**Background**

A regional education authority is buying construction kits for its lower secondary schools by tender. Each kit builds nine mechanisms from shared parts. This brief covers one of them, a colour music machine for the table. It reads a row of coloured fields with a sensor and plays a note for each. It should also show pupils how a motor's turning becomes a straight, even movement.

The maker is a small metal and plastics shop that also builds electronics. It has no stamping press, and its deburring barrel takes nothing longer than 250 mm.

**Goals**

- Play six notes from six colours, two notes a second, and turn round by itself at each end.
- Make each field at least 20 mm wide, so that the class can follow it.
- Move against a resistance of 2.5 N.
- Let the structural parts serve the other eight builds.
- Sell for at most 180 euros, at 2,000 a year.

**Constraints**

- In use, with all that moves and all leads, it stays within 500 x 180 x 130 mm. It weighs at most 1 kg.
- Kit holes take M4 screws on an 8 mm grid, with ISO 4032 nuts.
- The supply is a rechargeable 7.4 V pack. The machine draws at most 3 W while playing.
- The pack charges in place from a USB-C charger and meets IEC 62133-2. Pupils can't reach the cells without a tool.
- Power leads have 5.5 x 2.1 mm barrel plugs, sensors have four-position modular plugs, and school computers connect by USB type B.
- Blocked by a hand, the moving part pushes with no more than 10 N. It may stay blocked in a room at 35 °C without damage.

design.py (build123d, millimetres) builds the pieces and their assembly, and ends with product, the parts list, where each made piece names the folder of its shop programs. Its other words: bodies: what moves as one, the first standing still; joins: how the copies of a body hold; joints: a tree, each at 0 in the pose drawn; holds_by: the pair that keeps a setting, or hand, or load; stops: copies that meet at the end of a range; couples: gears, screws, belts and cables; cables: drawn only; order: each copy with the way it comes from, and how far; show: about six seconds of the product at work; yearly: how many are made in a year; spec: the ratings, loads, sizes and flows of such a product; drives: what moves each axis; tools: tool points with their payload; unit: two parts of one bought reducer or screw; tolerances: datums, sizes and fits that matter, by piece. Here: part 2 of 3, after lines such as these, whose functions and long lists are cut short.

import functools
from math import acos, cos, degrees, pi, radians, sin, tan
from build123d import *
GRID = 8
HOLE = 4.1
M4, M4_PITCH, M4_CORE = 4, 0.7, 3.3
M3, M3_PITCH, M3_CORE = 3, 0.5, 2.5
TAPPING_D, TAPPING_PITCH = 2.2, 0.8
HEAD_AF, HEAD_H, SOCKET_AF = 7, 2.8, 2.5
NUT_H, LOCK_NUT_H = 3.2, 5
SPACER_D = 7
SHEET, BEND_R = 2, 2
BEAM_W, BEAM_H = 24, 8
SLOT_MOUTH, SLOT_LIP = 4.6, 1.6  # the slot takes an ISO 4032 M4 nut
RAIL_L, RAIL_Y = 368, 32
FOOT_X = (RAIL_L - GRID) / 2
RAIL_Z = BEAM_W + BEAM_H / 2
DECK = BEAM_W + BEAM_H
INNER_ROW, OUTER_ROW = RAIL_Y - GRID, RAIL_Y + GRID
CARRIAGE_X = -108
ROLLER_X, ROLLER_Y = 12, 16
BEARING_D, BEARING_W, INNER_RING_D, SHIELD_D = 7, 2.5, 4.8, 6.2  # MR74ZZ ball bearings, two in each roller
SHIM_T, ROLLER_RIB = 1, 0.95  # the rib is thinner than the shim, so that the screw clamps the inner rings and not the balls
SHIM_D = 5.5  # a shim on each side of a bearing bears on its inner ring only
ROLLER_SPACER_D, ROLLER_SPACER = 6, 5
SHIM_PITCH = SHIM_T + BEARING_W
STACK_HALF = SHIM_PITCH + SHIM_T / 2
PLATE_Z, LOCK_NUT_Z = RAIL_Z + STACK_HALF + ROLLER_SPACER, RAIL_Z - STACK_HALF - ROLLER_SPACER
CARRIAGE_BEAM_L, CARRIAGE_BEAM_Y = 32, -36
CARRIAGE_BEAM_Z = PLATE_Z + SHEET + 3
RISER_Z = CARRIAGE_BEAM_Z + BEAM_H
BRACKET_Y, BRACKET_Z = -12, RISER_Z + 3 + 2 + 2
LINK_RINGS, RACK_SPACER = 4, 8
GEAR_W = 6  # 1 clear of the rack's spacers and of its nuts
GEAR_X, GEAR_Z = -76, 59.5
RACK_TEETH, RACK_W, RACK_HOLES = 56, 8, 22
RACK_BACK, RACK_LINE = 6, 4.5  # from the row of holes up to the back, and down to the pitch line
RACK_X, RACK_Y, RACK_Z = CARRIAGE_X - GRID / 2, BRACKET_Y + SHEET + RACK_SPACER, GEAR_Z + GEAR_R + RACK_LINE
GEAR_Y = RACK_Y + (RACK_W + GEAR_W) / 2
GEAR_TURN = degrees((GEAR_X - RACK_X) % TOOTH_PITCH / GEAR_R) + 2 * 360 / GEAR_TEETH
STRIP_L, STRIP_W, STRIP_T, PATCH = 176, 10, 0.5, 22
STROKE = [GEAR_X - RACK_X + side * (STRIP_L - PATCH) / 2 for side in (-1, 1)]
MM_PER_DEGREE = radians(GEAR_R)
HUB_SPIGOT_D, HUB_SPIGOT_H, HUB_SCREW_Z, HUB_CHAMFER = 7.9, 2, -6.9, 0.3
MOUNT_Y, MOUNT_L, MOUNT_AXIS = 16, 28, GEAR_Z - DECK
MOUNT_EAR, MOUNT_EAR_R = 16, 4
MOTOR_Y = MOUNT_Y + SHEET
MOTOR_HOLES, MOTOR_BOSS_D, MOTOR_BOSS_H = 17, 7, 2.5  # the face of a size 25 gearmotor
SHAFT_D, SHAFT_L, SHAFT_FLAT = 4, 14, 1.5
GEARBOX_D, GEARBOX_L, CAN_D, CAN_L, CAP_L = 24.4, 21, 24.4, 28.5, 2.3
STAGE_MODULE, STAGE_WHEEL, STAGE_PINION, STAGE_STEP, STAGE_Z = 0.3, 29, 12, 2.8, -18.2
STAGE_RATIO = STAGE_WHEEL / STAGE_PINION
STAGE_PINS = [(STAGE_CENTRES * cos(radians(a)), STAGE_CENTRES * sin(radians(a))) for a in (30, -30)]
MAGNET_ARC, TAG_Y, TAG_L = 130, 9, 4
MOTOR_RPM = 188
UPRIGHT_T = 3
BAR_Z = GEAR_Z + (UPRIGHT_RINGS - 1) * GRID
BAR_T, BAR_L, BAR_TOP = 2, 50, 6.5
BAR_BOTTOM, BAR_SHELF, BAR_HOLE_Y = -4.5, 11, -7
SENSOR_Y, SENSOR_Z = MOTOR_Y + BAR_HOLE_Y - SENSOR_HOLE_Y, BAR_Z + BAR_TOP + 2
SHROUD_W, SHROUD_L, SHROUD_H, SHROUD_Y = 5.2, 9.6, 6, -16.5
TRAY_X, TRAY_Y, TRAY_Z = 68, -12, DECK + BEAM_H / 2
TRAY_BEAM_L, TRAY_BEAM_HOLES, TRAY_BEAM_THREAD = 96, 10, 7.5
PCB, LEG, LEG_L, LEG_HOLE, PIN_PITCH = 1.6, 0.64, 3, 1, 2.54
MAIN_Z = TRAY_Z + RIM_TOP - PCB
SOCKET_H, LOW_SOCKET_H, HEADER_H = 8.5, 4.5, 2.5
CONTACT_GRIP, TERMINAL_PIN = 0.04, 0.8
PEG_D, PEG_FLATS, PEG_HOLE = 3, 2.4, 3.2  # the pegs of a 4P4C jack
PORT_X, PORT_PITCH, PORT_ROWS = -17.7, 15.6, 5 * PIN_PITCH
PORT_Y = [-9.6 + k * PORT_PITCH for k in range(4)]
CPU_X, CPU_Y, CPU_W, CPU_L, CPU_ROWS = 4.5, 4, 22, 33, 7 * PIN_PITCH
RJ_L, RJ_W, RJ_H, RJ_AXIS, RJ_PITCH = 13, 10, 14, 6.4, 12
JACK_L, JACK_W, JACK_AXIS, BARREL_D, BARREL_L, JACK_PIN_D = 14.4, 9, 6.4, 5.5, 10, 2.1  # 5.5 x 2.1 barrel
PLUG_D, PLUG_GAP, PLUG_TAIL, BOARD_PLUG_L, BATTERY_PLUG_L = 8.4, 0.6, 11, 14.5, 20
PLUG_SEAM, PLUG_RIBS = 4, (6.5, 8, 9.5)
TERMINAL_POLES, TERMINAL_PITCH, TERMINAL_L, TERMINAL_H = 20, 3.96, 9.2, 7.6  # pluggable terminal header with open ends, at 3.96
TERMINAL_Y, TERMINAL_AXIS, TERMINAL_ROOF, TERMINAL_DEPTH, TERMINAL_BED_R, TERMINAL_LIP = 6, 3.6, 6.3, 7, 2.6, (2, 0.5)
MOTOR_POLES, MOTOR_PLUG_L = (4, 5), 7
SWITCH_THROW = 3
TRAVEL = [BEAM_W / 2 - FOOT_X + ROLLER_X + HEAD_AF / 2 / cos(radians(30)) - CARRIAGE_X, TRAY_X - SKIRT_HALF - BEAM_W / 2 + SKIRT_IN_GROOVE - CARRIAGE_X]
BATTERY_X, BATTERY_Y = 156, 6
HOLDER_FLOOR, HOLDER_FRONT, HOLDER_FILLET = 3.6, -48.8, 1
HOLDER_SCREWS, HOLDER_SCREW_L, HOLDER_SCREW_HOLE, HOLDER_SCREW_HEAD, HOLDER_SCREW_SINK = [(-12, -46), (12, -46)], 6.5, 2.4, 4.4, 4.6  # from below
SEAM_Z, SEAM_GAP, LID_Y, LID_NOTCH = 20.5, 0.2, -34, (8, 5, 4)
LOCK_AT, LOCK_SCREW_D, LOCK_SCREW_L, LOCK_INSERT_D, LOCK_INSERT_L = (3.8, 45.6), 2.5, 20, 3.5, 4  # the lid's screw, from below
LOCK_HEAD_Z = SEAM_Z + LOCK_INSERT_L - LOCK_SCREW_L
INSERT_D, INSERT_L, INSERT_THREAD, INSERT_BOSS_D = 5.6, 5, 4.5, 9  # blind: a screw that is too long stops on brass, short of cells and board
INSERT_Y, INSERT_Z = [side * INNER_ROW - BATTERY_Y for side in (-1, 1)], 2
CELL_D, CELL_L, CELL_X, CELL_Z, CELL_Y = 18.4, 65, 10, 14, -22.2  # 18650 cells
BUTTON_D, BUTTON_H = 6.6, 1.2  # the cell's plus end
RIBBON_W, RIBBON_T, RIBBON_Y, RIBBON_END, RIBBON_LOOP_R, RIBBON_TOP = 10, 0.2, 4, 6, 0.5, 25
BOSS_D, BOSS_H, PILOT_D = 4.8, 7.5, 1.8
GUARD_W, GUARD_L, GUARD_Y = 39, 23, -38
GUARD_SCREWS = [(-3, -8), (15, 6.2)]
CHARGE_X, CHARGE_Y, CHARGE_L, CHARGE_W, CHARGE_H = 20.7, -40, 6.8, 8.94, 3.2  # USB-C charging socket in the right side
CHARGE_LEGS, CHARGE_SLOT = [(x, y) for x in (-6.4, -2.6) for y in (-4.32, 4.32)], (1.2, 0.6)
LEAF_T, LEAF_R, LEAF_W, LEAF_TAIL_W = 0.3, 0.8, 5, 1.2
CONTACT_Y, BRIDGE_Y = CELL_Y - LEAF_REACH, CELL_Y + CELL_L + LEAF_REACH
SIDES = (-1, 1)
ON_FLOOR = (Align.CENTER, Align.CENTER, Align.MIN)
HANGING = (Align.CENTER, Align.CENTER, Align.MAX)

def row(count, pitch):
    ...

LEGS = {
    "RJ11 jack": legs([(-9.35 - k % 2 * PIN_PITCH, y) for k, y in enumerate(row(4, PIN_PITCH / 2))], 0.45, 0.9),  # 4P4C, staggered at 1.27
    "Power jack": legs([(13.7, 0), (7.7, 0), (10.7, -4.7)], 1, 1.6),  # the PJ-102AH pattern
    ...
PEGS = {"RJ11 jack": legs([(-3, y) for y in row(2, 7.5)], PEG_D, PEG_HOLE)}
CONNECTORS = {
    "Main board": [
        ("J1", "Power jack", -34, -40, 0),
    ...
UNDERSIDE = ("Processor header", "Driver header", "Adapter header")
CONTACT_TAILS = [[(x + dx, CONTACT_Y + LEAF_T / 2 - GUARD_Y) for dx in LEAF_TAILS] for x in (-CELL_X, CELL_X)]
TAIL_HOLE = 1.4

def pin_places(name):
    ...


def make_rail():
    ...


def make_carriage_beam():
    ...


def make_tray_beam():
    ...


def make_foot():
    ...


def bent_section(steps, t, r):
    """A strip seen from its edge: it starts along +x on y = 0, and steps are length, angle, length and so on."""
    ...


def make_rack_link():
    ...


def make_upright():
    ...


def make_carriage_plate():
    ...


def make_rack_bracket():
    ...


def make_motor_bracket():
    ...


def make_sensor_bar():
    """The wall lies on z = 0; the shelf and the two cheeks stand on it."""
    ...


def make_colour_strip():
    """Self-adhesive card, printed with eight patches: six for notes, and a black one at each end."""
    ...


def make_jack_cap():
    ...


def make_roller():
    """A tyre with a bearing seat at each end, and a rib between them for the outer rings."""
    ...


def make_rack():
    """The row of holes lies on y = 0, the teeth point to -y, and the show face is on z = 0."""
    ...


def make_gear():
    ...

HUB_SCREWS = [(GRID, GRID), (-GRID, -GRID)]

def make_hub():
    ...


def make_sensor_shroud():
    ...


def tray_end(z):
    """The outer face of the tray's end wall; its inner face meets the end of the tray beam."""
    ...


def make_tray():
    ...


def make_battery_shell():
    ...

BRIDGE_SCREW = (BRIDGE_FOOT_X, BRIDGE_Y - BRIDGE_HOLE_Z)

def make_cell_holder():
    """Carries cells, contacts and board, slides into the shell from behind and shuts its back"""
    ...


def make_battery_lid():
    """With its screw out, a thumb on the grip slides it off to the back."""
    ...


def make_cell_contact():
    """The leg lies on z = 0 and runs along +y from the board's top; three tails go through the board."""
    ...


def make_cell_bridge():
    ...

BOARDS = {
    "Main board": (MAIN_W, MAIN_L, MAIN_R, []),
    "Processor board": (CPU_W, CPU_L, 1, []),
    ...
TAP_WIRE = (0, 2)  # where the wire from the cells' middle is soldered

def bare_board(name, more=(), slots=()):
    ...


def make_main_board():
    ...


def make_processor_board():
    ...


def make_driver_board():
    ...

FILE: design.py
def make_adapter_board():
    return bare_board("Adapter board")


def make_sensor_board():
    return bare_board("Sensor board")


def make_protection_board():
    return bare_board("Protection board", [*[(x, y, TAIL_HOLE) for tails in CONTACT_TAILS for x, y in tails], (*TAP_WIRE, LEG_HOLE)],
                      [(CHARGE_X + x, CHARGE_Y - GUARD_Y + y) for x, y in CHARGE_LEGS])


# ================================================================ bought connectors
def solder_legs(name):
    with BuildPart() as pins:
        for x, y, width, _ in LEGS[name]:
            with Locations((x, y)):
                Box(width, width, LEG_L, align=HANGING)
    return pins.part


def make_rj11_jack():
    """A four-position modular jack; its mouth is at x = 0 and looks along +x."""
    top = RJ_AXIS + 3.4
    with BuildPart() as jack:
        Box(RJ_L, RJ_W, RJ_H, align=(Align.MAX, Align.CENTER, Align.MIN))
        with BuildSketch(Plane.YZ):
            with Locations((0, RJ_AXIS)):
                Rectangle(7.8, 6.8)
            with Locations((0, top)):
                Rectangle(6.2, 2)
                Rectangle(3.4, 5.6)
        extrude(amount=-11, mode=Mode.SUBTRACT)
        with Locations((-1.5, 0, top + 1)):
            Box(RJ_L, 6.2, 2.2, align=(Align.MAX, Align.CENTER, Align.MIN), mode=Mode.SUBTRACT)
        with Locations(*[(-RJ_L, y, RJ_AXIS - 1) for y in row(4, 1.2)]):
            Box(1.6, 0.6, 6, mode=Mode.SUBTRACT)
        add(solder_legs("RJ11 jack"))
        with BuildSketch() as peg:
            Circle(PEG_D / 2)
            Rectangle(PEG_D, PEG_FLATS, mode=Mode.INTERSECT)
        for x, y, *_ in PEGS["RJ11 jack"]:
            extrude(Pos(x, y) * peg.sketch, -LEG_L)
    return jack.part


def make_rj11_plug():
    top = RJ_AXIS + 3.3
    with BuildPart() as plug:
        with Locations((-11, 0, RJ_AXIS)):
            Box(14, 7.6, 6.6, align=(Align.MIN, Align.CENTER, Align.CENTER))
        with BuildSketch(Plane.XZ):
            Polygon((-11, top), (-9.5, top), (-1.6, top + 1.1), (-1.6, top + 1.7), (-10.5, top + 0.6), align=None)
        extrude(amount=3, both=True)
        with BuildSketch(Plane.XZ):
            Polygon((-1.6, top + 1.1), (4, top + 2.6), (4, top + 3.2), (-1.6, top + 1.7), align=None)
        extrude(amount=1.6, both=True)
    return plug.part


def make_power_jack():
    """Its mouth is at x = 0 and looks along -x."""
    with BuildPart() as jack:
        Box(3.5, JACK_W, JACK_AXIS + 4.6, align=(Align.MIN, Align.CENTER, Align.MIN))
        with BuildSketch(Plane.YZ):
            Rectangle(JACK_W - 0.6, JACK_AXIS, align=(Align.CENTER, Align.MIN))
            with Locations((0, JACK_AXIS)):
                Circle(JACK_W / 2 - 0.3)
        extrude(amount=JACK_L)
        with BuildSketch(Plane.YZ), Locations((0, JACK_AXIS)):
            Circle(BARREL_D / 2 + 0.3)
            Circle(JACK_PIN_D / 2, mode=Mode.SUBTRACT)
        extrude(amount=BARREL_L - PLUG_GAP, mode=Mode.SUBTRACT)
        with Locations(pin_places("Power jack")[-1]):  # the third contact comes down the side
            Box(2.6, 1.1, JACK_AXIS - 2, align=ON_FLOOR)
        add(solder_legs("Power jack"))
    return jack.part


def power_plug(length):
    """A right-angle barrel plug: the barrel points along +x from x = 0, the cable's tail along -z."""
    with BuildPart() as plug:
        with BuildSketch(Plane.YZ):
            Circle(PLUG_D / 2)
        extrude(amount=-length)
        fillet(plug.edges().sort_by(Axis.X)[0], 2)
        with BuildSketch(Plane.YZ.offset(PLUG_SEAM - length)):  # the seam of its cap
            Circle(PLUG_D)
            Circle(PLUG_D / 2 - 0.3, mode=Mode.SUBTRACT)
        extrude(amount=0.5, mode=Mode.SUBTRACT)
        with Locations((PLUG_D / 2 - length, 0, 0)):
            Cone(2.2, 3.3, PLUG_TAIL, align=HANGING)
        for z in PLUG_RIBS:  # grooves of the strain relief
            with BuildSketch(Plane.XY.offset(-z)), Locations((PLUG_D / 2 - length, 0)):
                Circle(PLUG_D / 2)
                Circle(1.9, mode=Mode.SUBTRACT)
            extrude(amount=0.6, mode=Mode.SUBTRACT)
        with BuildSketch(Plane.YZ):
            Circle(BARREL_D / 2)
            Circle(JACK_PIN_D / 2, mode=Mode.SUBTRACT)
        extrude(amount=BARREL_L)
    return plug.part


def make_board_plug():
    return power_plug(BOARD_PLUG_L)


def make_battery_plug():
    return power_plug(BATTERY_PLUG_L)


def make_usb_socket():
    """USB type B; its mouth is at x = 0 and looks along +x."""
    with BuildPart() as socket:
        Box(16.4, 12, 11, align=(Align.MAX, Align.CENTER, Align.MIN))
        with BuildSketch(Plane.YZ) as mouth:
            with Locations((0, 5.7)):
                Rectangle(8.5, 7.8)
            chamfer(mouth.vertices().group_by(Axis.Y)[-1], 1.5)
            with Locations((0, 5.7)):
                Rectangle(5.6, 3.2, mode=Mode.SUBTRACT)
        extrude(amount=-9, mode=Mode.SUBTRACT)
        add(solder_legs("USB socket"))
    return socket.part


def make_charge_socket():
    """USB type C, power only; its mouth is at x = 0 and looks along +x"""
    with BuildPart() as socket:
        with BuildSketch(Plane.YZ), Locations((0, CHARGE_H / 2)):
            RectangleRounded(CHARGE_W, CHARGE_H, 1.3)
        extrude(amount=-CHARGE_L)
        with BuildSketch(Plane.YZ), Locations((0, CHARGE_H / 2)):
            SlotOverall(8.34, 2.56)
            Rectangle(6.69, 0.7, mode=Mode.SUBTRACT)
        extrude(amount=-6.2, mode=Mode.SUBTRACT)
        with Locations(*[(x, y, CHARGE_H / 2) for x, y in CHARGE_LEGS]):
            Box(0.8, 0.28, CHARGE_H / 2 + 1, align=HANGING)
    return socket.part


def make_switch():
    with BuildPart() as switch:
        Box(6, 12, 6.6, align=(Align.MAX, Align.CENTER, Align.MIN))
        with Locations((-2, 0, 3.8)):
            Box(2.1, 6.1 + SWITCH_THROW - 0.1, 4.1, mode=Mode.SUBTRACT)
            Box(4, 3.6 + SWITCH_THROW, 3.6, align=(Align.MIN, Align.CENTER, Align.CENTER), mode=Mode.SUBTRACT)
        add(solder_legs("Switch"))
    return switch.part


def make_switch_slider():
    with BuildPart() as slider:
        with Locations((-2, 0, 3.8)):
            Box(2, 6, 4)
            Box(6, 3.5, 3.5, align=(Align.MIN, Align.CENTER, Align.CENTER))
    return slider.part


def terminal_mouth(poles, play):
    """The room for that many poles of a plug: flat above, with a round bed under each pin."""
    with BuildSketch(Plane.YZ) as mouth:
        with Locations((0, TERMINAL_AXIS)):
            with GridLocations(TERMINAL_PITCH, 0, poles, 1):
                Circle(TERMINAL_BED_R - play)
            Rectangle(poles * TERMINAL_PITCH, TERMINAL_ROOF - TERMINAL_AXIS - play, align=(Align.CENTER, Align.MIN))
        Rectangle(poles * TERMINAL_PITCH - 2 * play, 2 * TERMINAL_H, mode=Mode.INTERSECT)
    return mouth.sketch


def make_motor_terminal():
    """One header for all motor ports; its mouth is at x = 0 and looks along -x."""
    lip_l, lip_h = TERMINAL_LIP
    with BuildPart() as terminal:
        with BuildSketch(Plane.XZ):  # the plugs' latches catch behind the lip
            Polygon((0, 0), (TERMINAL_L, 0), (TERMINAL_L, TERMINAL_H), (lip_l, TERMINAL_H), (lip_l - lip_h, TERMINAL_H + lip_h), (1, TERMINAL_H + lip_h),
                    (0, TERMINAL_H - lip_h), align=None)
        extrude(amount=TERMINAL_POLES * TERMINAL_PITCH / 2, both=True)
        extrude(terminal_mouth(TERMINAL_POLES, 0), TERMINAL_DEPTH, dir=(1, 0, 0), mode=Mode.SUBTRACT)
        with Locations((TERMINAL_DEPTH, 0, TERMINAL_AXIS)), GridLocations(0, TERMINAL_PITCH, 1, TERMINAL_POLES):
            Box(TERMINAL_DEPTH - 1, TERMINAL_PIN, TERMINAL_PIN, align=(Align.MAX, Align.CENTER, Align.CENTER))
        add(solder_legs("Motor terminal"))
    return terminal.part


def make_motor_plug():
    with BuildPart() as plug:
        extrude(terminal_mouth(2, 0.1), TERMINAL_DEPTH, dir=(1, 0, 0))
        with Locations((0, 0, 0.8)):
            Box(MOTOR_PLUG_L, 2 * TERMINAL_PITCH, 8.6, align=(Align.MAX, Align.CENTER, Align.MIN))
        with GridLocations(0, TERMINAL_PITCH, 1, 2):
            with Locations((4, 0, TERMINAL_AXIS)):
                Box(7, TERMINAL_PIN - CONTACT_GRIP, TERMINAL_PIN - CONTACT_GRIP, mode=Mode.SUBTRACT)
            with Locations((-MOTOR_PLUG_L, 0, TERMINAL_AXIS)):
                Box(3, 2.4, 2.4, mode=Mode.SUBTRACT)
            with Locations((-MOTOR_PLUG_L / 2, 0, 9.4)):
                Cylinder(1.3, 3, mode=Mode.SUBTRACT)
    return plug.part


def make_pin_port():
    with BuildPart() as port:
        Box(13, 5, 7.7, align=ON_FLOOR)
        with Locations((0, 0.7, 2)):
            Box(11.4, 4.8, 6, align=ON_FLOOR, mode=Mode.SUBTRACT)
        with Locations(*pin_places("Pin port")):
            Box(LEG, LEG, 9.5, align=ON_FLOOR)
        add(solder_legs("Pin port"))
    return port.part


def pin_socket(name, height):
    with BuildPart() as socket:
        Box(len(LEGS[name]) * PIN_PITCH + 0.3, 2.5, height, align=ON_FLOOR)
        with Locations(*[(x, y, height) for x, y in pin_places(name)]):
            Box(LEG - CONTACT_GRIP, LEG - CONTACT_GRIP, height - 0.8, align=HANGING, mode=Mode.SUBTRACT)
            Box(1.3, 1.3, 0.5, align=HANGING, mode=Mode.SUBTRACT)
        add(solder_legs(name))
    return socket.part


def pin_header(name, pins):
    with BuildPart() as header:
        Box(len(LEGS[name]) * PIN_PITCH, 2.5, HEADER_H, align=ON_FLOOR)
        with Locations(*pin_places(name)):
            Box(LEG, LEG, HEADER_H + pins, align=ON_FLOOR)
        add(solder_legs(name))
    return header.part


def make_port_socket():
    return pin_socket("Port socket", SOCKET_H)


def make_expansion_socket():
    return pin_socket("Expansion socket", SOCKET_H)


def make_wireless_socket():
    return pin_socket("Wireless socket", SOCKET_H)


def make_processor_socket():
    return pin_socket("Processor socket", LOW_SOCKET_H)


def make_servo_header():
    return pin_header("Servo header", 7.5)


def make_driver_header():
    return pin_header("Driver header", 6)


def make_adapter_header():
    return pin_header("Adapter header", 6)


def make_processor_header():
    return pin_header("Processor header", 3.4)


# ================================================================ bought gearmotor: its face is on z = 0, its shaft along +z
def make_gearbox():
    with BuildPart() as box:
        Cylinder(GEARBOX_D / 2, GEARBOX_L, align=HANGING)
        with Locations((0, 0, -3.5)):
            Cylinder(GEARBOX_D / 2 - 0.6, GEARBOX_L - 5.5, align=HANGING, mode=Mode.SUBTRACT)
        Cylinder(MOTOR_BOSS_D / 2, MOTOR_BOSS_H, align=ON_FLOOR)
        with Locations(*STAGE_PINS):
            Cylinder(0.75, GEARBOX_L, align=HANGING)
        with PolarLocations(9.5, 2, 150, 120):
            Cylinder(1.8, GEARBOX_L, align=HANGING)
        Hole(SHAFT_D / 2 + 0.02)
        with Locations((0, 0, -GEARBOX_L)):
            Cylinder(3.2, 2, align=ON_FLOOR, mode=Mode.SUBTRACT)
        with GridLocations(0, MOTOR_HOLES, 1, 2):
            Cylinder(M3 / 2, 3.5, align=HANGING, mode=Mode.SUBTRACT)
    return box.part


def make_gearbox_cluster():
    """A wheel and the pinion of the next stage, drawn at their pitch circles."""
    with BuildPart() as cluster:
        Cylinder(STAGE_MODULE * STAGE_WHEEL / 2 - 0.03, 1.6, align=ON_FLOOR)
        Cylinder(STAGE_MODULE * STAGE_PINION / 2, 4.6, align=ON_FLOOR)
        Hole(0.78)
    return cluster.part


def make_gearbox_output():
    wheel_z = STAGE_Z + 3 * STAGE_STEP - 0.6
    with BuildPart() as output:
        with Locations((0, 0, wheel_z)):
            Cylinder(STAGE_MODULE * STAGE_WHEEL / 2 - 0.03, 2.4, align=ON_FLOOR)
            Cylinder(3, -3.6 - wheel_z, align=ON_FLOOR)
            Cylinder(SHAFT_D / 2 - 0.01, SHAFT_L - wheel_z, align=ON_FLOOR)
        chamfer(output.edges().sort_by(Axis.Z)[-1], 0.3)
        with Locations((SHAFT_FLAT, 0, MOTOR_BOSS_H + 0.5)):
            Box(2, SHAFT_D, SHAFT_L, align=(Align.MIN, Align.CENTER, Align.MIN), mode=Mode.SUBTRACT)
        with Locations((0, 0, SHAFT_L)):
            Cone(0.1, 0.8, 1.2, align=HANGING, mode=Mode.SUBTRACT)
    return output.part


def make_motor_can():
    with BuildPart() as can:
        with Locations((0, 0, -GEARBOX_L)):
            Cylinder(CAN_D / 2, CAN_L, align=HANGING)
            Cylinder(3.2, 1.8, align=ON_FLOOR)
        with Locations((0, 0, -GEARBOX_L - 1)):
            Cylinder(CAN_D / 2 - 0.8, CAN_L, align=HANGING, mode=Mode.SUBTRACT)
        Hole(1.02)
    return can.part


def make_motor_magnet():
    with BuildPart() as magnet:
        with BuildSketch(Plane.XZ), Locations((8.3, -GEARBOX_L - 22)):
            Rectangle(CAN_D / 2 - 0.8 - 8.3, 18, align=Align.MIN)
        revolve(revolution_arc=MAGNET_ARC)
    return magnet.part


def make_motor_end_cap():
    with BuildPart() as cap:
        with Locations((0, 0, -GEARBOX_L - CAN_L)):
            Cylinder(CAN_D / 2, CAP_L, align=HANGING)
            Cylinder(3.2, CAP_L + 1.8, align=HANGING)
            Cylinder(CAN_D / 2 - 0.8, 1, align=ON_FLOOR)
            with GridLocations(0, 2 * TAG_Y, 1, 2):  # solder tags
                Box(2.4, 0.5, CAP_L + TAG_L, align=HANGING)
            with GridLocations(0, 5.4, 1, 2):  # brushes
                Box(5, 0.8, 3.5, align=ON_FLOOR)
        Hole(1.02)
    return cap.part


def make_motor_rotor():
    with BuildPart() as rotor:
        with BuildSketch(Plane.XY.offset(-GEARBOX_L - 5)):
            Circle(8)
            with PolarLocations(6, 3):
                Rectangle(5, 1.8, mode=Mode.SUBTRACT)
        extrude(amount=-16)
        with Locations((0, 0, -GEARBOX_L - 2.5)):
            Cylinder(6, 21, align=HANGING)  # windings
            Cylinder(2.25, CAN_L - 3.6, align=HANGING)  # commutator
        with Locations((0, 0, STAGE_Z + 2)):
            Cylinder(STAGE_MODULE * STAGE_PINION / 2, 2.9, align=HANGING)
            Cylinder(1, GEARBOX_L + CAN_L + CAP_L + 1.8 + STAGE_Z + 2, align=HANGING)
    return rotor.part


# ================================================================ standard parts
def hexagon(across_flats, height):
    with BuildPart() as body:
        with BuildSketch():
            RegularPolygon(across_flats / 2, 6, major_radius=False)
        extrude(amount=height)
        with BuildSketch(Plane.XZ) as turned:
            Rectangle(across_flats * 0.58, height, align=Align.MIN)
            chamfer(turned.vertices().group_by(Axis.X)[-1], 0.55)
        revolve(mode=Mode.INTERSECT)
    return body.part


@functools.cache
def make_screw(length):
    """The kit's M4 screw: a hexagon head with a socket."""
    with BuildPart() as screw:
        add(hexagon(HEAD_AF, HEAD_H))
        Cylinder(M4 / 2, length, align=HANGING)
        chamfer(screw.edges().sort_by(Axis.Z)[0], 0.45)
        with BuildSketch(Plane.XY.offset(HEAD_H)):
            RegularPolygon(SOCKET_AF / 2, 6, major_radius=False)
        extrude(amount=-2, mode=Mode.SUBTRACT)
    return screw.part


def make_gear_screw():
    with BuildPart() as screw:
        Cylinder(3.8, 2.2, align=ON_FLOOR)
        fillet(screw.edges().sort_by(Axis.Z)[-1], 1.85)
        Cylinder(M4 / 2, 12, align=HANGING)
        chamfer(screw.edges().sort_by(Axis.Z)[0], 0.45)
        with BuildSketch(Plane.XY.offset(2.2)):
            RegularPolygon(SOCKET_AF / 2, 6, major_radius=False)
        extrude(amount=-1.5, mode=Mode.SUBTRACT)
    return screw.part


def make_nut():
    with BuildPart() as nut:
        add(hexagon(HEAD_AF, NUT_H))
        Hole(M4 / 2)
    return nut.part


def make_lock_nut():
    with BuildPart() as nut:
        Cylinder(3.3, LOCK_NUT_H, align=ON_FLOOR)
        fillet(nut.edges().sort_by(Axis.Z)[-1], 0.8)
        add(hexagon(HEAD_AF, NUT_H))
        Hole(M4 / 2)
    return nut.part


@functools.cache
def make_spacer(length, d=SPACER_D):
    with BuildPart() as spacer:
        Cylinder(d / 2, length, align=ON_FLOOR)
        chamfer(spacer.edges().filter_by(GeomType.CIRCLE), 0.1)
        Hole(HOLE / 2)
    return spacer.part


def make_roller_spacer():
    return make_spacer(ROLLER_SPACER, ROLLER_SPACER_D)


def make_bearing_shim():
    with BuildPart() as shim:
        Cylinder(SHIM_D / 2, SHIM_T)
        Hole(HOLE / 2)
    return shim.part


def make_inner_ring():
    with BuildPart() as ring:
        Cylinder(INNER_RING_D / 2, BEARING_W)
        Hole(M4 / 2)
    return ring.part


def make_outer_ring():
    """With the balls and both shields."""
    with BuildPart() as ring:
        Cylinder(BEARING_D / 2, BEARING_W)
        chamfer(ring.edges().filter_by(GeomType.CIRCLE), 0.1)
        with Locations(*[(0, 0, z) for z in row(2, BEARING_W)]):
            Cylinder(SHIELD_D / 2, 0.4, mode=Mode.SUBTRACT)
        Hole(INNER_RING_D / 2 + 0.02)
    return ring.part


def pan_screw(d, length, head_d, head_h, point):
    with BuildPart() as screw:
        Cylinder(head_d / 2, head_h, align=ON_FLOOR)
        fillet(screw.edges().sort_by(Axis.Z)[-1], head_h / 2)
        Cylinder(d / 2, length - point, align=HANGING)
        with Locations((0, 0, -length)):
            Cone(max(d / 2 - point, 0.2), d / 2, point, align=ON_FLOOR)
        with Locations((0, 0, head_h)), PolarLocations(0, 2, angular_range=180):
            Box(d, d / 5, head_h, mode=Mode.SUBTRACT)
    return screw.part


def make_motor_screw():
    return pan_screw(M3, 5, 5.6, 2.4, 0.35)


def make_board_screw():
    return pan_screw(TAPPING_D, 6.5, 4.2, 1.8, 1.7)


def make_bridge_screw():
    return pan_screw(TAPPING_D, 4.5, 4.2, 1.8, 1.7)


def make_holder_screw():
    shank, head, point = TAPPING_D / 2, HOLDER_SCREW_HEAD / 2, 1.7
    with BuildPart() as screw:
        with BuildSketch(Plane.XZ):
            Polygon((0, 0), (0, -HOLDER_SCREW_L), (0.2, -HOLDER_SCREW_L), (shank, point - HOLDER_SCREW_L), (shank, shank - head), (head, 0), align=None)
        revolve()
        with PolarLocations(0, 2, angular_range=180):
            Box(TAPPING_D, TAPPING_D / 5, 1.6, mode=Mode.SUBTRACT)
    return screw.part


def make_lid_screw():
    return pan_screw(LOCK_SCREW_D, LOCK_SCREW_L, 5, 2.1, 0.3)


SET_SCREW_L = 4


def make_set_screw():
    with BuildPart() as screw:
        Cylinder(M3 / 2, SET_SCREW_L, align=HANGING)
        chamfer(screw.edges().sort_by(Axis.Z)[0], 0.35)
        with BuildSketch():
            RegularPolygon(0.75, 6, major_radius=False)
        extrude(amount=-1.9, mode=Mode.SUBTRACT)
    return screw.part


def make_insert():
    with BuildPart() as insert:
        Cylinder(INSERT_D / 2, INSERT_L, align=HANGING)
        Hole(M4 / 2, INSERT_THREAD)
    return insert.part


def make_lid_insert():
    with BuildPart() as insert:
        Cylinder(LOCK_INSERT_D / 2, LOCK_INSERT_L, align=HANGING)
        Hole(LOCK_SCREW_D / 2)
    return insert.part


def make_ribbon():
    """Its ends lie on z = 0 under the cells, and its loop stands between them: a pull on it lifts both out"""
    bend = CELL_X - RIBBON_LOOP_R - RIBBON_T
    rise = RIBBON_TOP - HOLDER_FLOOR - RIBBON_LOOP_R - RIBBON_T
    with BuildPart() as ribbon:
        with BuildSketch(Plane.XZ):
            with Locations((-CELL_X - RIBBON_END, 0)):
                add(bent_section([RIBBON_END, 90, rise - bend - RIBBON_T], RIBBON_T, bend))
            mirror(about=Plane.YZ)
            with Locations((RIBBON_LOOP_R + RIBBON_T, rise - 1)):
                add(bent_section([1, 180], RIBBON_T, RIBBON_LOOP_R), rotation=90)
        extrude(amount=RIBBON_W / 2, both=True)
    return ribbon.part


def make_cell():
    with BuildPart() as cell:
        Cylinder(CELL_D / 2, CELL_L - BUTTON_H, align=ON_FLOOR)
        chamfer(cell.edges().filter_by(GeomType.CIRCLE), 0.4)
        Cylinder(BUTTON_D / 2, CELL_L, align=ON_FLOOR)
    return cell.part


# ================================================================ places
FORWARD, BACKWARD, DOWNWARD = Rot(90, 0, 0), Rot(-90, 0, 0), Rot(180, 0, 0)  # where a piece's +z points
ON_GEAR = Pos(GEAR_X, GEAR_Y, GEAR_Z) * FORWARD * Rot(0, 0, GEAR_TURN)
ON_MOTOR = Pos(GEAR_X, MOTOR_Y, GEAR_Z) * FORWARD
ON_BATTERY = Pos(BATTERY_X, BATTERY_Y, DECK)
ON_MAIN = Pos(TRAY_X, TRAY_Y, MAIN_Z)
ON_BOARD = {
    "Main board": ON_MAIN,
    "Processor board": ON_MAIN * Pos(CPU_X, CPU_Y, PCB + LOW_SOCKET_H + HEADER_H),
    "Driver board": ON_MAIN * Pos(PORT_X, PORT_Y[0], PCB + SOCKET_H + HEADER_H),
    "Adapter board": ON_MAIN * Pos(PORT_X, PORT_Y[-1], PCB + SOCKET_H + HEADER_H),
    "Sensor board": Pos(GEAR_X, SENSOR_Y, SENSOR_Z),
    "Protection board": ON_BATTERY * Pos(0, GUARD_Y, BOSS_H),
}
FOOT_SCREWS = [(x * FOOT_X, y) for y in (INNER_ROW, OUTER_ROW, -OUTER_ROW, -INNER_ROW) for x in SIDES]
MOUNT_SCREWS = [(GEAR_X + x * GRID, INNER_ROW) for x in SIDES]
ROLLERS = [(CARRIAGE_X + x * ROLLER_X, -RAIL_Y + y * ROLLER_Y) for y in SIDES for x in SIDES]
RISERS = [(CARRIAGE_X + x * GRID, -RAIL_Y + y * GRID) for y in SIDES for x in SIDES]
RACK_SCREWS = [RACK_X + x for x in row(LINK_RINGS, GRID)]
EARS = [GEAR_X + x * MOUNT_EAR for x in SIDES]
TRAY_BEAM_SCREWS = [(TRAY_X + x * GRID, y * INNER_ROW) for y in SIDES for x in SIDES]
SENSOR_SCREW = (GEAR_X, MOTOR_Y + BAR_HOLE_Y)
CLUSTERS = [(*STAGE_PINS[k % 2], STAGE_Z + k * STAGE_STEP) for k in range(3)]


def seats(piece):
    """The places of all copies of a connector, board by board."""
    return [ON_BOARD[board] * Pos(x, y, 0 if name in UNDERSIDE else PCB) * Rot(0, 0, angle) * (DOWNWARD if name in UNDERSIDE else Pos())
            for board, parts in CONNECTORS.items() for _, name, x, y, angle in parts if name == piece]


def soldered(board):
    """The names of the connectors on one board."""
    count, names = {}, []
    for on, parts in CONNECTORS.items():
        for _, name, *_ in parts:
            count[name] = count.get(name, 0) + 1
            names += [f"{name}-{count[name]}"] * (on == board)
    return names


BOARD_PLUG = seats("Power jack")[0] * Pos(-PLUG_GAP, 0, JACK_AXIS) * Rot(15, 0, 0)
BATTERY_PLUG = seats("Power jack")[1] * Pos(-PLUG_GAP, 0, JACK_AXIS) * Rot(70, 0, 0)
MOTOR_PLUG = seats("Motor terminal")[0] * Pos(0, sum(pin_places("Motor terminal")[pole][1] for pole in MOTOR_POLES) / 2)
RJ11_PLUGS = seats("RJ11 jack")[-2:]
CAPPED_JACKS = (1, 2, 3, 4, 6)

if __name__ == "__main__":
    rail, foot, nut, lock_nut, upright = make_rail(), make_foot(), make_nut(), make_lock_nut(), make_upright()
    roller, cluster, magnet, cell = make_roller(), make_gearbox_cluster(), make_motor_magnet(), make_cell()
    shim, inner_ring, outer_ring = make_bearing_shim(), make_inner_ring(), make_outer_ring()
    rj11_jack, port_socket = make_rj11_jack(), make_port_socket()
    flats = Rot(0, 0, 30)
    assembly = Compound(children=[
        *[Pos(x * FOOT_X, 0, BEAM_W / 2) * Rot(0, 0, 90) * foot for x in SIDES],  # Foot
        *[Pos(0, y, RAIL_Z) * rail for y in (RAIL_Y, -RAIL_Y)],  # Rail
        *[Pos(x, y, DECK) * flats * make_screw(14) for x, y in FOOT_SCREWS],  # Screw M4x14
        *[Pos(x, y, BEAM_W - SLOT_LIP - NUT_H) * flats * nut for x, y in FOOT_SCREWS],  # Nut

        Pos(GEAR_X, MOUNT_Y, DECK) * make_motor_bracket(),  # Motor bracket-1
        *[Pos(x, y, DECK + SHEET) * make_screw(14) for x, y in MOUNT_SCREWS],  # Screw M4x14
        *[Pos(x, y, BEAM_W - NUT_H) * nut for x, y in MOUNT_SCREWS],  # Nut

        ON_MOTOR * make_gearbox(),  # Gearbox-1
        ON_MOTOR * Rot(0, 0, GEAR_TURN) * make_gearbox_output(),  # Gearbox output-1
        ON_MOTOR * Pos(*CLUSTERS[0]) * cluster,  # First cluster-1
        ON_MOTOR * Pos(*CLUSTERS[1]) * cluster,  # Second cluster-1
        ON_MOTOR * Pos(*CLUSTERS[2]) * cluster,  # Third cluster-1
        ON_MOTOR * make_motor_can(),  # Motor can-1
        ON_MOTOR * Rot(0, 0, -MAGNET_ARC / 2) * magnet,  # North magnet-1
        ON_MOTOR * Rot(0, 0, 180 - MAGNET_ARC / 2) * magnet,  # South magnet-1
        ON_MOTOR * make_motor_end_cap(),  # Motor end cap-1
        ON_MOTOR * make_motor_rotor(),  # Motor rotor-1
        *[ON_MOTOR * Pos(0, y, SHEET) * make_motor_screw() for y in row(2, MOTOR_HOLES)],  # Motor screw
        ON_GEAR * make_hub(),  # Hub-1
        ON_GEAR * Pos(SHAFT_FLAT + SET_SCREW_L, 0, HUB_SCREW_Z) * Rot(0, 90, 0) * make_set_screw(),  # Set screw-1
        ON_GEAR * make_gear(),  # Gear-1
        *[ON_GEAR * Pos(x, y, GEAR_W) * make_gear_screw() for x, y in HUB_SCREWS],  # Gear screw

        Pos(CARRIAGE_X, -RAIL_Y, PLATE_Z) * make_carriage_plate(),  # Carriage plate-1
        *[Pos(x, y, RAIL_Z) * roller for x, y in ROLLERS],  # Roller
        *[Pos(x, y, RAIL_Z + z) * outer_ring for z in row(2, ROLLER_RIB + BEARING_W) for x, y in ROLLERS],  # Outer ring
        *[Pos(x, y, RAIL_Z + z) * inner_ring for z in row(2, SHIM_PITCH) for x, y in ROLLERS],  # Inner ring
        *[Pos(x, y, RAIL_Z + z) * shim for z in row(3, SHIM_PITCH) for x, y in ROLLERS],  # Bearing shim
        *[Pos(x, y, z) * make_roller_spacer() for z in (LOCK_NUT_Z, RAIL_Z + STACK_HALF) for x, y in ROLLERS],  # Roller spacer
        *[Pos(x, y, PLATE_Z + SHEET) * make_screw(25) for x, y in ROLLERS],  # Screw M4x25
        *[Pos(x, y, LOCK_NUT_Z) * DOWNWARD * lock_nut for x, y in ROLLERS],  # Lock nut
        *[Pos(x, y, z) * make_spacer(3) for z in (PLATE_Z + SHEET, RISER_Z) for x, y in RISERS],  # Spacer 3
        *[Pos(x, y, z) * make_spacer(2) for z in (RISER_Z + 3, BRACKET_Z - 2) for x, y in RISERS],  # Spacer 2
        Pos(CARRIAGE_X, CARRIAGE_BEAM_Y, CARRIAGE_BEAM_Z + BEAM_H / 2) * Rot(0, 0, 90) * make_carriage_beam(),  # Carriage beam-1
        Pos(CARRIAGE_X, BRACKET_Y, BRACKET_Z) * Rot(0, 0, 180) * make_rack_bracket(),  # Rack bracket-1
        *[Pos(x, y, BRACKET_Z + SHEET) * make_screw(25) for x, y in RISERS],  # Screw M4x25
        *[Pos(x, y, PLATE_Z) * DOWNWARD * nut for x, y in RISERS],  # Nut
        Pos(RACK_X, BRACKET_Y, RACK_Z) * BACKWARD * make_rack_link(),  # Rack link-1
        *[Pos(x, RACK_Y, RACK_Z) * FORWARD * make_spacer(RACK_SPACER) for x in RACK_SCREWS],  # Spacer 8
        Pos(RACK_X, RACK_Y, RACK_Z) * FORWARD * make_rack(),  # Rack-1
        Pos(RACK_SCREWS[0], BRACKET_Y, RACK_Z) * FORWARD * flats * make_screw(25),  # Screw M4x25-9
        *[Pos(x, BRACKET_Y - SHEET, RACK_Z) * FORWARD * flats * make_screw(25) for x in RACK_SCREWS[1:]],  # Screw M4x25
        *[Pos(x, RACK_Y + RACK_W, RACK_Z) * BACKWARD * flats * nut for x in RACK_SCREWS],  # Nut
        Pos(RACK_X, RACK_Y + RACK_W / 2, RACK_Z + RACK_BACK) * make_colour_strip(),  # Colour strip-1

        *[Pos(x, MOTOR_Y, (GEAR_Z + BAR_Z) / 2) * BACKWARD * Rot(0, 0, 90) * upright for x in EARS],  # Upright
        *[Pos(x, MOUNT_Y, GEAR_Z) * FORWARD * make_screw(10) for x in EARS],  # Screw M4x10
        *[Pos(x, MOTOR_Y + UPRIGHT_T, GEAR_Z) * BACKWARD * flats * nut for x in EARS],  # Nut
        Pos(GEAR_X, MOTOR_Y, BAR_Z) * FORWARD * make_sensor_bar(),  # Sensor bar-1
        *[Pos(x, MOTOR_Y + UPRIGHT_T, BAR_Z) * BACKWARD * make_screw(10) for x in EARS],  # Screw M4x10
        *[Pos(x, MOTOR_Y - BAR_T, BAR_Z) * FORWARD * nut for x in EARS],  # Nut
        Pos(*SENSOR_SCREW, BAR_Z + BAR_TOP) * make_spacer(2),  # Spacer 2-9
        ON_BOARD["Sensor board"] * make_sensor_board(),  # Sensor board-1
        ON_BOARD["Sensor board"] * Pos(0, SHROUD_Y) * make_sensor_shroud(),  # Sensor shroud-1
        Pos(*SENSOR_SCREW, BAR_Z + BAR_TOP - BAR_T) * DOWNWARD * make_screw(10),  # Screw M4x10-5
        Pos(*SENSOR_SCREW, SENSOR_Z + PCB) * nut,  # Nut-23

        Pos(TRAY_X, TRAY_Y, TRAY_Z) * Rot(0, 0, 90) * make_tray_beam(),  # Tray beam-1
        *[Pos(x, y, BEAM_W) * DOWNWARD * make_screw(20) for x, y in TRAY_BEAM_SCREWS],  # Screw M4x20
        *[Pos(x, y, DECK + BEAM_H) * nut for x, y in TRAY_BEAM_SCREWS],  # Nut
        Pos(TRAY_X, TRAY_Y, TRAY_Z) * make_tray(),  # Tray-1
        *[Pos(TRAY_X + x * GRID, TRAY_Y + y * tray_end(0), TRAY_Z) * Rot(-90 * y, 0, 0) * flats * make_screw(8) for y in SIDES for x in SIDES],  # Screw M4x8
        ON_MAIN * make_main_board(),  # Main board-1
        ON_BOARD["Processor board"] * make_processor_board(),  # Processor board-1
        ON_BOARD["Driver board"] * make_driver_board(),  # Driver board-1
        ON_BOARD["Adapter board"] * make_adapter_board(),  # Adapter board-1
        *[seat * rj11_jack for seat in seats("RJ11 jack")],  # RJ11 jack
        *[seats("RJ11 jack")[k - 1] * Pos(-RJ_L / 2, 0, RJ_H) * make_jack_cap() for k in CAPPED_JACKS],  # Jack cap
        *[seat * make_power_jack() for seat in seats("Power jack")],  # Power jack
        *[seat * make_usb_socket() for seat in seats("USB socket")],  # USB socket
        *[seat * make_charge_socket() for seat in seats("Charge socket")],  # Charge socket
        *[seat * make_switch() for seat in seats("Switch")],  # Switch
        *[seat * Pos(0, -SWITCH_THROW / 2) * make_switch_slider() for seat in seats("Switch")],  # Switch slider
        *[seat * make_motor_terminal() for seat in seats("Motor terminal")],  # Motor terminal
        *[seat * make_pin_port() for seat in seats("Pin port")],  # Pin port
        *[seat * port_socket for seat in seats("Port socket")],  # Port socket
        *[seat * make_expansion_socket() for seat in seats("Expansion socket")],  # Expansion socket
        *[seat * make_processor_socket() for seat in seats("Processor socket")],  # Processor socket
        *[seat * make_wireless_socket() for seat in seats("Wireless socket")],  # Wireless socket
        *[seat * make_servo_header() for seat in seats("Servo header")],  # Servo header
        *[seat * make_processor_header() for seat in seats("Processor header")],  # Processor header
        *[seat * make_driver_header() for seat in seats("Driver header")],  # Driver header
        *[seat * make_adapter_header() for seat in seats("Adapter header")],  # Adapter header
        *[seat * make_rj11_plug() for seat in RJ11_PLUGS],  # RJ11 plug
        MOTOR_PLUG * make_motor_plug(),  # Motor plug-1
        BOARD_PLUG * make_board_plug(),  # Board plug-1
        BATTERY_PLUG * make_battery_plug(),  # Battery plug-1

        ON_BATTERY * make_battery_shell(),  # Battery shell-1
        ON_BATTERY * make_cell_holder(),  # Cell holder-1
        *[ON_BATTERY * Pos(x, y, (HOLDER_SCREW_SINK - HOLDER_SCREW_HEAD) / 2) * DOWNWARD * make_holder_screw() for x, y in HOLDER_SCREWS],  # Holder screw
        ON_BATTERY * make_battery_lid(),  # Battery lid-1
        *[ON_BATTERY * Pos(0, y, INSERT_Z) * DOWNWARD * make_insert() for y in INSERT_Y],  # Insert
        ON_BATTERY * Pos(*LOCK_AT, SEAM_Z) * DOWNWARD * make_lid_insert(),  # Lid insert-1
        ON_BATTERY * Pos(*LOCK_AT, LOCK_HEAD_Z) * DOWNWARD * make_lid_screw(),  # Lid screw-1
        ON_BATTERY * Pos(0, RIBBON_Y, HOLDER_FLOOR) * make_ribbon(),  # Ribbon-1
        ON_BOARD["Protection board"] * make_protection_board(),  # Protection board-1
        *[ON_BOARD["Protection board"] * Pos(x, y, PCB) * make_board_screw() for x, y in GUARD_SCREWS],  # Board screw
        *[ON_BATTERY * Pos(x * CELL_X, CONTACT_Y, BOSS_H + PCB) * Rot(0, 0, 180) * FORWARD * make_cell_contact() for x in SIDES],  # Cell contact
        ON_BATTERY * Pos(0, BRIDGE_Y, BOSS_H + PCB) * FORWARD * make_cell_bridge(),  # Cell bridge-1
        ON_BATTERY * Pos(*BRIDGE_SCREW, BOSS_H + LEAF_T) * make_bridge_screw(),  # Bridge screw-1
        ON_BATTERY * Pos(-CELL_X, CELL_Y + CELL_L, CELL_Z) * FORWARD * cell,  # Cell-1
        ON_BATTERY * Pos(CELL_X, CELL_Y, CELL_Z) * BACKWARD * cell,  # Cell-2
        *[Pos(BATTERY_X, y * INNER_ROW, BEAM_W) * DOWNWARD * make_screw(14) for y in SIDES],  # Screw M4x14
    ])


# ================================================================ product
def n(name, first, last=None):
    return [f"{name}-{k}" for k in range(first, (last or first) + 1)]


def put(copies, way=None, travel=30):
    return {"put": copies, **({"from": way, "travel": travel} if way else {})}


def point(place, x=0, y=0, z=0):
    return [round(v, 2) for v in (place * Pos(x, y, z)).position]


def heading(place, x=0, y=0, z=0):
    return [round(v, 3) for v in (place * Pos(x, y, z)).position - place.position]


def made(name, material, finish, **more):
    return {name: {"folder": name.lower().replace(" ", "_"), "material": material, "finish": finish, **more}}


def bought(name, what, finish, material, grams, **more):
    return {name: {"bought": what, "finish": finish, "material": material, "grams": grams, **more}}


def thread(d, pitch, start, end, male=False):
    return {"male": male, "d": d, "pitch": pitch, "from": list(start), "to": list(end)}


UP, DOWN, LEFT, RIGHT, FRONT, BACK = [0, 0, 1], [0, 0, -1], [-1, 0, 0], [1, 0, 0], [0, -1, 0], [0, 1, 0]
EXTRUSION, ALUMINIUM_SHEET, ALUMINIUM_BAR = "aluminium 6063-T6", "aluminium 5052-H32", "aluminium 6061-T6"
ORANGE, CASE_ORANGE, BLACK, RED, NYLON = "#ee8208 anodised aluminium", "#f9641e plastic", "#1c1c1e plastic", "#a81c22 plastic", "#ecebe8 plastic"
GEARMOTOR = "size 25 gearmotor 6 V 188 rpm 1.5 A stall, 370 motor with 34:1 spur gearbox"
SLIDE_SWITCH = "slide switch, side lever, 30 V 3 A"
GEARMOTOR_PARTS = ["Gearbox-1", "Gearbox output-1", "First cluster-1", "Second cluster-1", "Third cluster-1",
                   "Motor can-1", "North magnet-1", "South magnet-1", "Motor end cap-1", "Motor rotor-1"]
BEARING = "ball bearing MR74ZZ, 4 x 7 x 2.5"
CARRIAGE = ["Carriage plate-1", "Carriage beam-1", "Rack bracket-1", "Rack link-1", "Rack-1", "Colour strip-1", *n("Lock nut", 1, 4), *n("Spacer 8", 1, 4), *n("Nut", 11, 18),
            *[copy for name in ("Inner ring", "Roller spacer", "Spacer 2", "Spacer 3") for copy in n(name, 1, 8)], *n("Bearing shim", 1, 12), *n("Screw M4x25", 1, 12)]
TRAIN = [("gear", "Gearbox output-1"), ("cluster 3", "Third cluster-1"), ("cluster 2", "Second cluster-1"), ("cluster 1", "First cluster-1"), ("rotor", "Motor rotor-1")]
GEAR_RANGE = [mm / MM_PER_DEGREE for mm in TRAVEL]
TAG_Z = -GEARBOX_L - CAN_L - CAP_L - TAG_L


def cable(d, finish, *way):
    return {"d": d, "finish": finish, "through": [["frame", *spot] for spot in way]}


def note(patch):
    """The gear's angle with that patch under the sensor, counted from the right."""
    return int((STROKE[0] + patch * PATCH) / MM_PER_DEGREE)


product = {
    "name": "Colour music machine, a build of a 9-in-1 mechanics kit",
    "yearly": 2000,
    "pieces": {
        **made("Rail", EXTRUSION, ORANGE),
        **made("Foot", EXTRUSION, ORANGE),
        **made("Carriage beam", EXTRUSION, ORANGE),
        **made("Tray beam", EXTRUSION, ORANGE, threads=[
            thread(M4, M4_PITCH, (x * TRAY_BEAM_L / 2, y * GRID, 0), (x * (TRAY_BEAM_L / 2 - TRAY_BEAM_THREAD), y * GRID, 0)) for x in SIDES for y in SIDES]),
        **made("Carriage plate", ALUMINIUM_SHEET, "#e4e4e2 anodised aluminium"),
        **made("Rack bracket", ALUMINIUM_SHEET, ORANGE),
        **made("Rack link", ALUMINIUM_SHEET, ORANGE),
        **made("Motor bracket", ALUMINIUM_SHEET, ORANGE),
        **made("Upright", ALUMINIUM_SHEET, ORANGE),
        **made("Sensor bar", ALUMINIUM_BAR, ORANGE),
        **made("Hub", ALUMINIUM_BAR, ORANGE),
        **made("Roller", "acetal (POM)", BLACK),
        **made("Rack", "PA6", "#e2dad4 plastic"),
        **made("Gear", "acetal (POM)", "#55535a plastic"),
        **made("Colour strip", "card", "#f0c850 plastic"),
        **made("Jack cap", "PET", "#f9884a plastic"),
        **made("Sensor shroud", "ABS", BLACK),
        **made("Tray", "ABS", BLACK),
        **made("Battery shell", "PC-ABS V0", CASE_ORANGE),
        **made("Cell holder", "PC-ABS V0", CASE_ORANGE),
        **made("Battery lid", "PC-ABS V0", CASE_ORANGE),
        **made("Cell contact", "phosphor bronze", "nickel", flexible=True),
        **made("Cell bridge", "phosphor bronze", "nickel", flexible=True),
        **{name: made(name, "FR4", "#222426 plastic")[name] for name in BOARDS},  # the finish is black solder mask

        **bought("Gearbox", GEARMOTOR, "zinc steel", "steel", 22, threads=[thread(M3, M3_PITCH, (0, y, 0), (0, y, -3.5)) for y in row(2, MOTOR_HOLES)]),
        **bought("Gearbox output", GEARMOTOR, "steel", "steel", 4),
        **bought("First cluster", GEARMOTOR, "brass", "brass", 1),
        **bought("Second cluster", GEARMOTOR, "steel", "steel", 1),
        **bought("Third cluster", GEARMOTOR, "steel", "steel", 1),
        **bought("Motor can", GEARMOTOR, "zinc steel", "steel", 17),
        **bought("North magnet", GEARMOTOR, "dark grey", "ferrite", 6),
        **bought("South magnet", GEARMOTOR, "dark grey", "ferrite", 6),
        **bought("Motor end cap", GEARMOTOR, "#e8e4d8 plastic", "PA6", 3),
        **bought("Motor rotor", GEARMOTOR, "copper", "steel", 22),
        **bought("Outer ring", BEARING, "steel", "steel", 0.22),
        **bought("Inner ring", BEARING, "steel", "steel", 0.11),
        **bought("Bearing shim", "steel shim ring 4 x 5.5 x 1", "steel", "steel", 0.08),
        **bought("Roller spacer", "nylon spacer 4 x 6 x 5", NYLON, "PA6", 0.09),
        **bought("Insert", "blind brass heat-set insert M4, 5.6 x 5", "brass", "brass", 0.6, threads=[thread(M4, M4_PITCH, (0, 0, 0), (0, 0, -INSERT_THREAD))]),
        **bought("Holder screw", "countersunk tapping screw ISO 7050 ST2.2 x 6.5", "zinc steel", "steel", 0.15,
                 threads=[thread(TAPPING_D, -TAPPING_PITCH, (0, 0, -HOLDER_SCREW_HEAD / 4), (0, 0, -HOLDER_SCREW_L), male=True)]),
        **bought("Ribbon", "woven polyester ribbon, 10 wide", "black fabric", "fabric", 0.1, flexible=True),
        **bought("RJ11 jack", "modular jack 4P4C, short body, side entry, 1.5 A", BLACK, "PBT-GF30", 1.6),
        **bought("RJ11 plug", "modular plug 4P4C", "clear", "PC", 0.8),
        **bought("Power jack", "barrel jack 5.5 x 2.1 for boards, 3 A", BLACK, "PBT-GF30", 1.5),
        **bought("Board plug", "right-angle barrel plug 5.5 x 2.1, 3 A", BLACK, "PVC", 3),
        **bought("Battery plug", "long right-angle barrel plug 5.5 x 2.1, 3 A", BLACK, "PVC", 3.5),
        **bought("USB socket", "USB type B socket", "nickel", "brass", 3.2),
        **bought("Charge socket", "USB type C socket, 6 pins, power only, 3 A", "nickel", "brass", 0.7),
        **bought("Switch", SLIDE_SWITCH, "#38383a plastic", "PA6", 1),
        **bought("Switch slider", SLIDE_SWITCH, BLACK, "PA6", 0.2),
        **bought("Motor terminal", "pluggable terminal header with open ends, 20 pins at 3.96, 8 A", "#f57a38 plastic", "PA6", 6),
        **bought("Motor plug", "screw terminal plug, 2 poles at 3.96, 8 A", "#f99412 plastic", "PA6", 1.5),
        **bought("Pin port", "walled header, 4 pins at 2.54", "#f7ab18 plastic", "PA6", 0.6),
        **bought("Port socket", "pin socket 1 x 5 at 2.54, 3 A", RED, "PBT-GF30", 0.4),
        **bought("Expansion socket", "pin socket 1 x 9 at 2.54", RED, "PBT-GF30", 0.7),
        **bought("Processor socket", "low pin socket 1 x 12 at 2.54", BLACK, "PBT-GF30", 0.6),
        **bought("Wireless socket", "pin socket 1 x 4 at 2.54", BLACK, "PBT-GF30", 0.3),
        **bought("Servo header", "pin header 1 x 3 at 2.54", "nickel", "brass", 0.2),
        **bought("Processor header", "short pin header 1 x 12 at 2.54", BLACK, "brass", 0.5),
        **bought("Driver header", "red pin header 1 x 5 at 2.54, 3 A", RED, "brass", 0.3),
        **bought("Adapter header", "blue pin header 1 x 5 at 2.54", "#1560b0 plastic", "brass", 0.3),
        **{f"Screw M4x{length}": {"bought": f"hexagon head screw with socket M4x{length}", "finish": "nickel", "material": "steel", "grams": round(0.8 + 0.08 * length, 1),
                                  "threads": [thread(M4, M4_PITCH, (0, 0, 0), (0, 0, -length), male=True)]} for length in (8, 10, 14, 20, 25)},
        **{f"Spacer {length}": {"bought": f"nylon spacer 4 x 7 x {length}", "finish": NYLON, "material": "PA6", "grams": round(0.03 * length, 2)} for length in (2, 3, RACK_SPACER)},
        "Nut": {"bought": "ISO4032 M4"},
        "Lock nut": {"bought": "ISO10511 M4"},
        "Gear screw": {"bought": "ISO7380 M4x12", "finish": "nickel"},
        "Motor screw": {"bought": "ISO7045 M3x5"},
        "Set screw": {"bought": f"ISO4026 M3x{SET_SCREW_L}"},
        "Board screw": {"bought": "TAPPING 2.2x6.5"},
        "Bridge screw": {"bought": "TAPPING 2.2x4.5"},
        "Lid screw": {"bought": f"ISO7045 M{LOCK_SCREW_D}x{LOCK_SCREW_L}"},
        "Lid insert": {"bought": f"INSERT M{LOCK_SCREW_D}x{LOCK_INSERT_L}"},
        "Cell": {"bought": "CELL 18650", "grams": 45},
    },
    "bodies": {
        "frame": ["Rail-1"],
        "gear": ["Gearbox output-1", "Hub-1", "Set screw-1", "Gear-1", *n("Gear screw", 1, 2)],
        "carriage": CARRIAGE,
        **{body: [copy] for body, copy in TRAIN[1:]},
        **{f"roller {k}": [f"Roller-{k}", f"Outer ring-{k}", f"Outer ring-{k + 4}"] for k in range(1, 5)},
        "switch": ["Switch slider-1"],
    },
    "joins": [
        *[[f"Outer ring-{k + upper}", f"Roller-{k}", "press"] for upper in (0, 4) for k in range(1, 5)],
        ["Colour strip-1", "Rack-1", "glue"],
        ["Sensor shroud-1", "Sensor board-1", "glue"],
        *[[f"Jack cap-{k + 1}", f"RJ11 jack-{jack}", "glue"] for k, jack in enumerate(CAPPED_JACKS)],
        ["Main board-1", "Tray-1", "snap"],
        *[[copy, f"{board}-1", "solder"] for board in CONNECTORS for copy in soldered(board)],
        # headers and plugs are held by the spring contacts of their sockets, and pull out by hand
        *[[f"Processor header-{k}", f"Processor socket-{k}", "press"] for k in (1, 2)],
        *[[f"Driver header-{k}", f"Port socket-{k}", "press"] for k in (1, 2)],
        *[[f"Adapter header-{k}", f"Port socket-{k + 6}", "press"] for k in (1, 2)],
        *[[f"RJ11 plug-{k}", f"RJ11 jack-{k + 4}", "snap"] for k in (1, 2)],
        ["Motor plug-1", "Motor terminal-1", "press"],
        ["Board plug-1", "Power jack-1", "press"],
        ["Battery plug-1", "Power jack-2", "press"],
        *[[copy, "Cell holder-1", "press"] for copy in n("Insert", 1, 2)],  # knurled brass, pressed in hot; the knurl isn't drawn
        ["Lid insert-1", "Battery lid-1", "press"],
        *[[copy, "Protection board-1", "solder"] for copy in n("Cell contact", 1, 2)],
        ["Ribbon-1", "Cell holder-1", "glue"],
    ],
    "joints": [
        {"name": "gear", "type": "hinge", "on": "frame", "moves": "gear", "at": point(ON_MOTOR), "axis": BACK, "range": GEAR_RANGE},
        {"name": "slide", "type": "slide", "on": "frame", "moves": "carriage", "at": [CARRIAGE_X, -RAIL_Y, RAIL_Z], "axis": RIGHT, "range": TRAVEL},
        *[{"name": f"cluster {k + 1}", "type": "hinge", "on": "frame", "moves": f"cluster {k + 1}", "at": point(ON_MOTOR, *at), "axis": BACK} for k, at in enumerate(CLUSTERS)],
        {"name": "rotor", "type": "hinge", "on": "frame", "moves": "rotor", "at": point(ON_MOTOR, z=-GEARBOX_L), "axis": BACK},
        *[{"name": f"roller {k + 1}", "type": "hinge", "on": "carriage", "moves": f"roller {k + 1}", "at": [x, y, RAIL_Z], "axis": UP} for k, (x, y) in enumerate(ROLLERS)],
        {"name": "power", "type": "slide", "on": "frame", "moves": "switch", "at": point(seats("Switch")[0], -2, 0, 3.8), "axis": BACK, "range": [0, SWITCH_THROW],
         "holds_by": ["Switch slider-1", "Switch-1"]},
    ],
    "stops": [
        {"joint": "slide", "at": TRAVEL[0], "between": ["Lock nut-3", "Foot-1"]},
        {"joint": "slide", "at": TRAVEL[1], "between": ["Carriage beam-1", "Tray-1"]},
    ],
    "couples": [
        {"follows": "slide", "drive": "gear", "ratio": MM_PER_DEGREE, "between": ["Rack-1", "Gear-1"]},
        *[{"follows": fast, "drive": slow, "ratio": -STAGE_RATIO, "between": [pinion, wheel], "unit": True} for (slow, wheel), (fast, pinion) in zip(TRAIN, TRAIN[1:])],
        *[{"follows": f"roller {k}", "drive": "slide", "friction": True, "between": [f"Roller-{k}", "Rail-2"]} for k in range(1, 5)],
    ],
    # 9 mNm/A x 34, through four stages of 90 %: 0.5 A give the rated torque, and the driver's limit of 0.7 A the peak (the bare motor stalls at 0.3 N m).
    "drives": [{"joint": "gear", "by": ["Gearbox-1", "Gearbox output-1"], "rated": 0.1, "peak": 0.14, "speed": MOTOR_RPM * 6, "brake": False}],
    "tools": [{"on": "Rack-1", "at": [RACK_X, RACK_Y + RACK_W / 2, RACK_Z + RACK_BACK], "payload_kg": 0.01}],
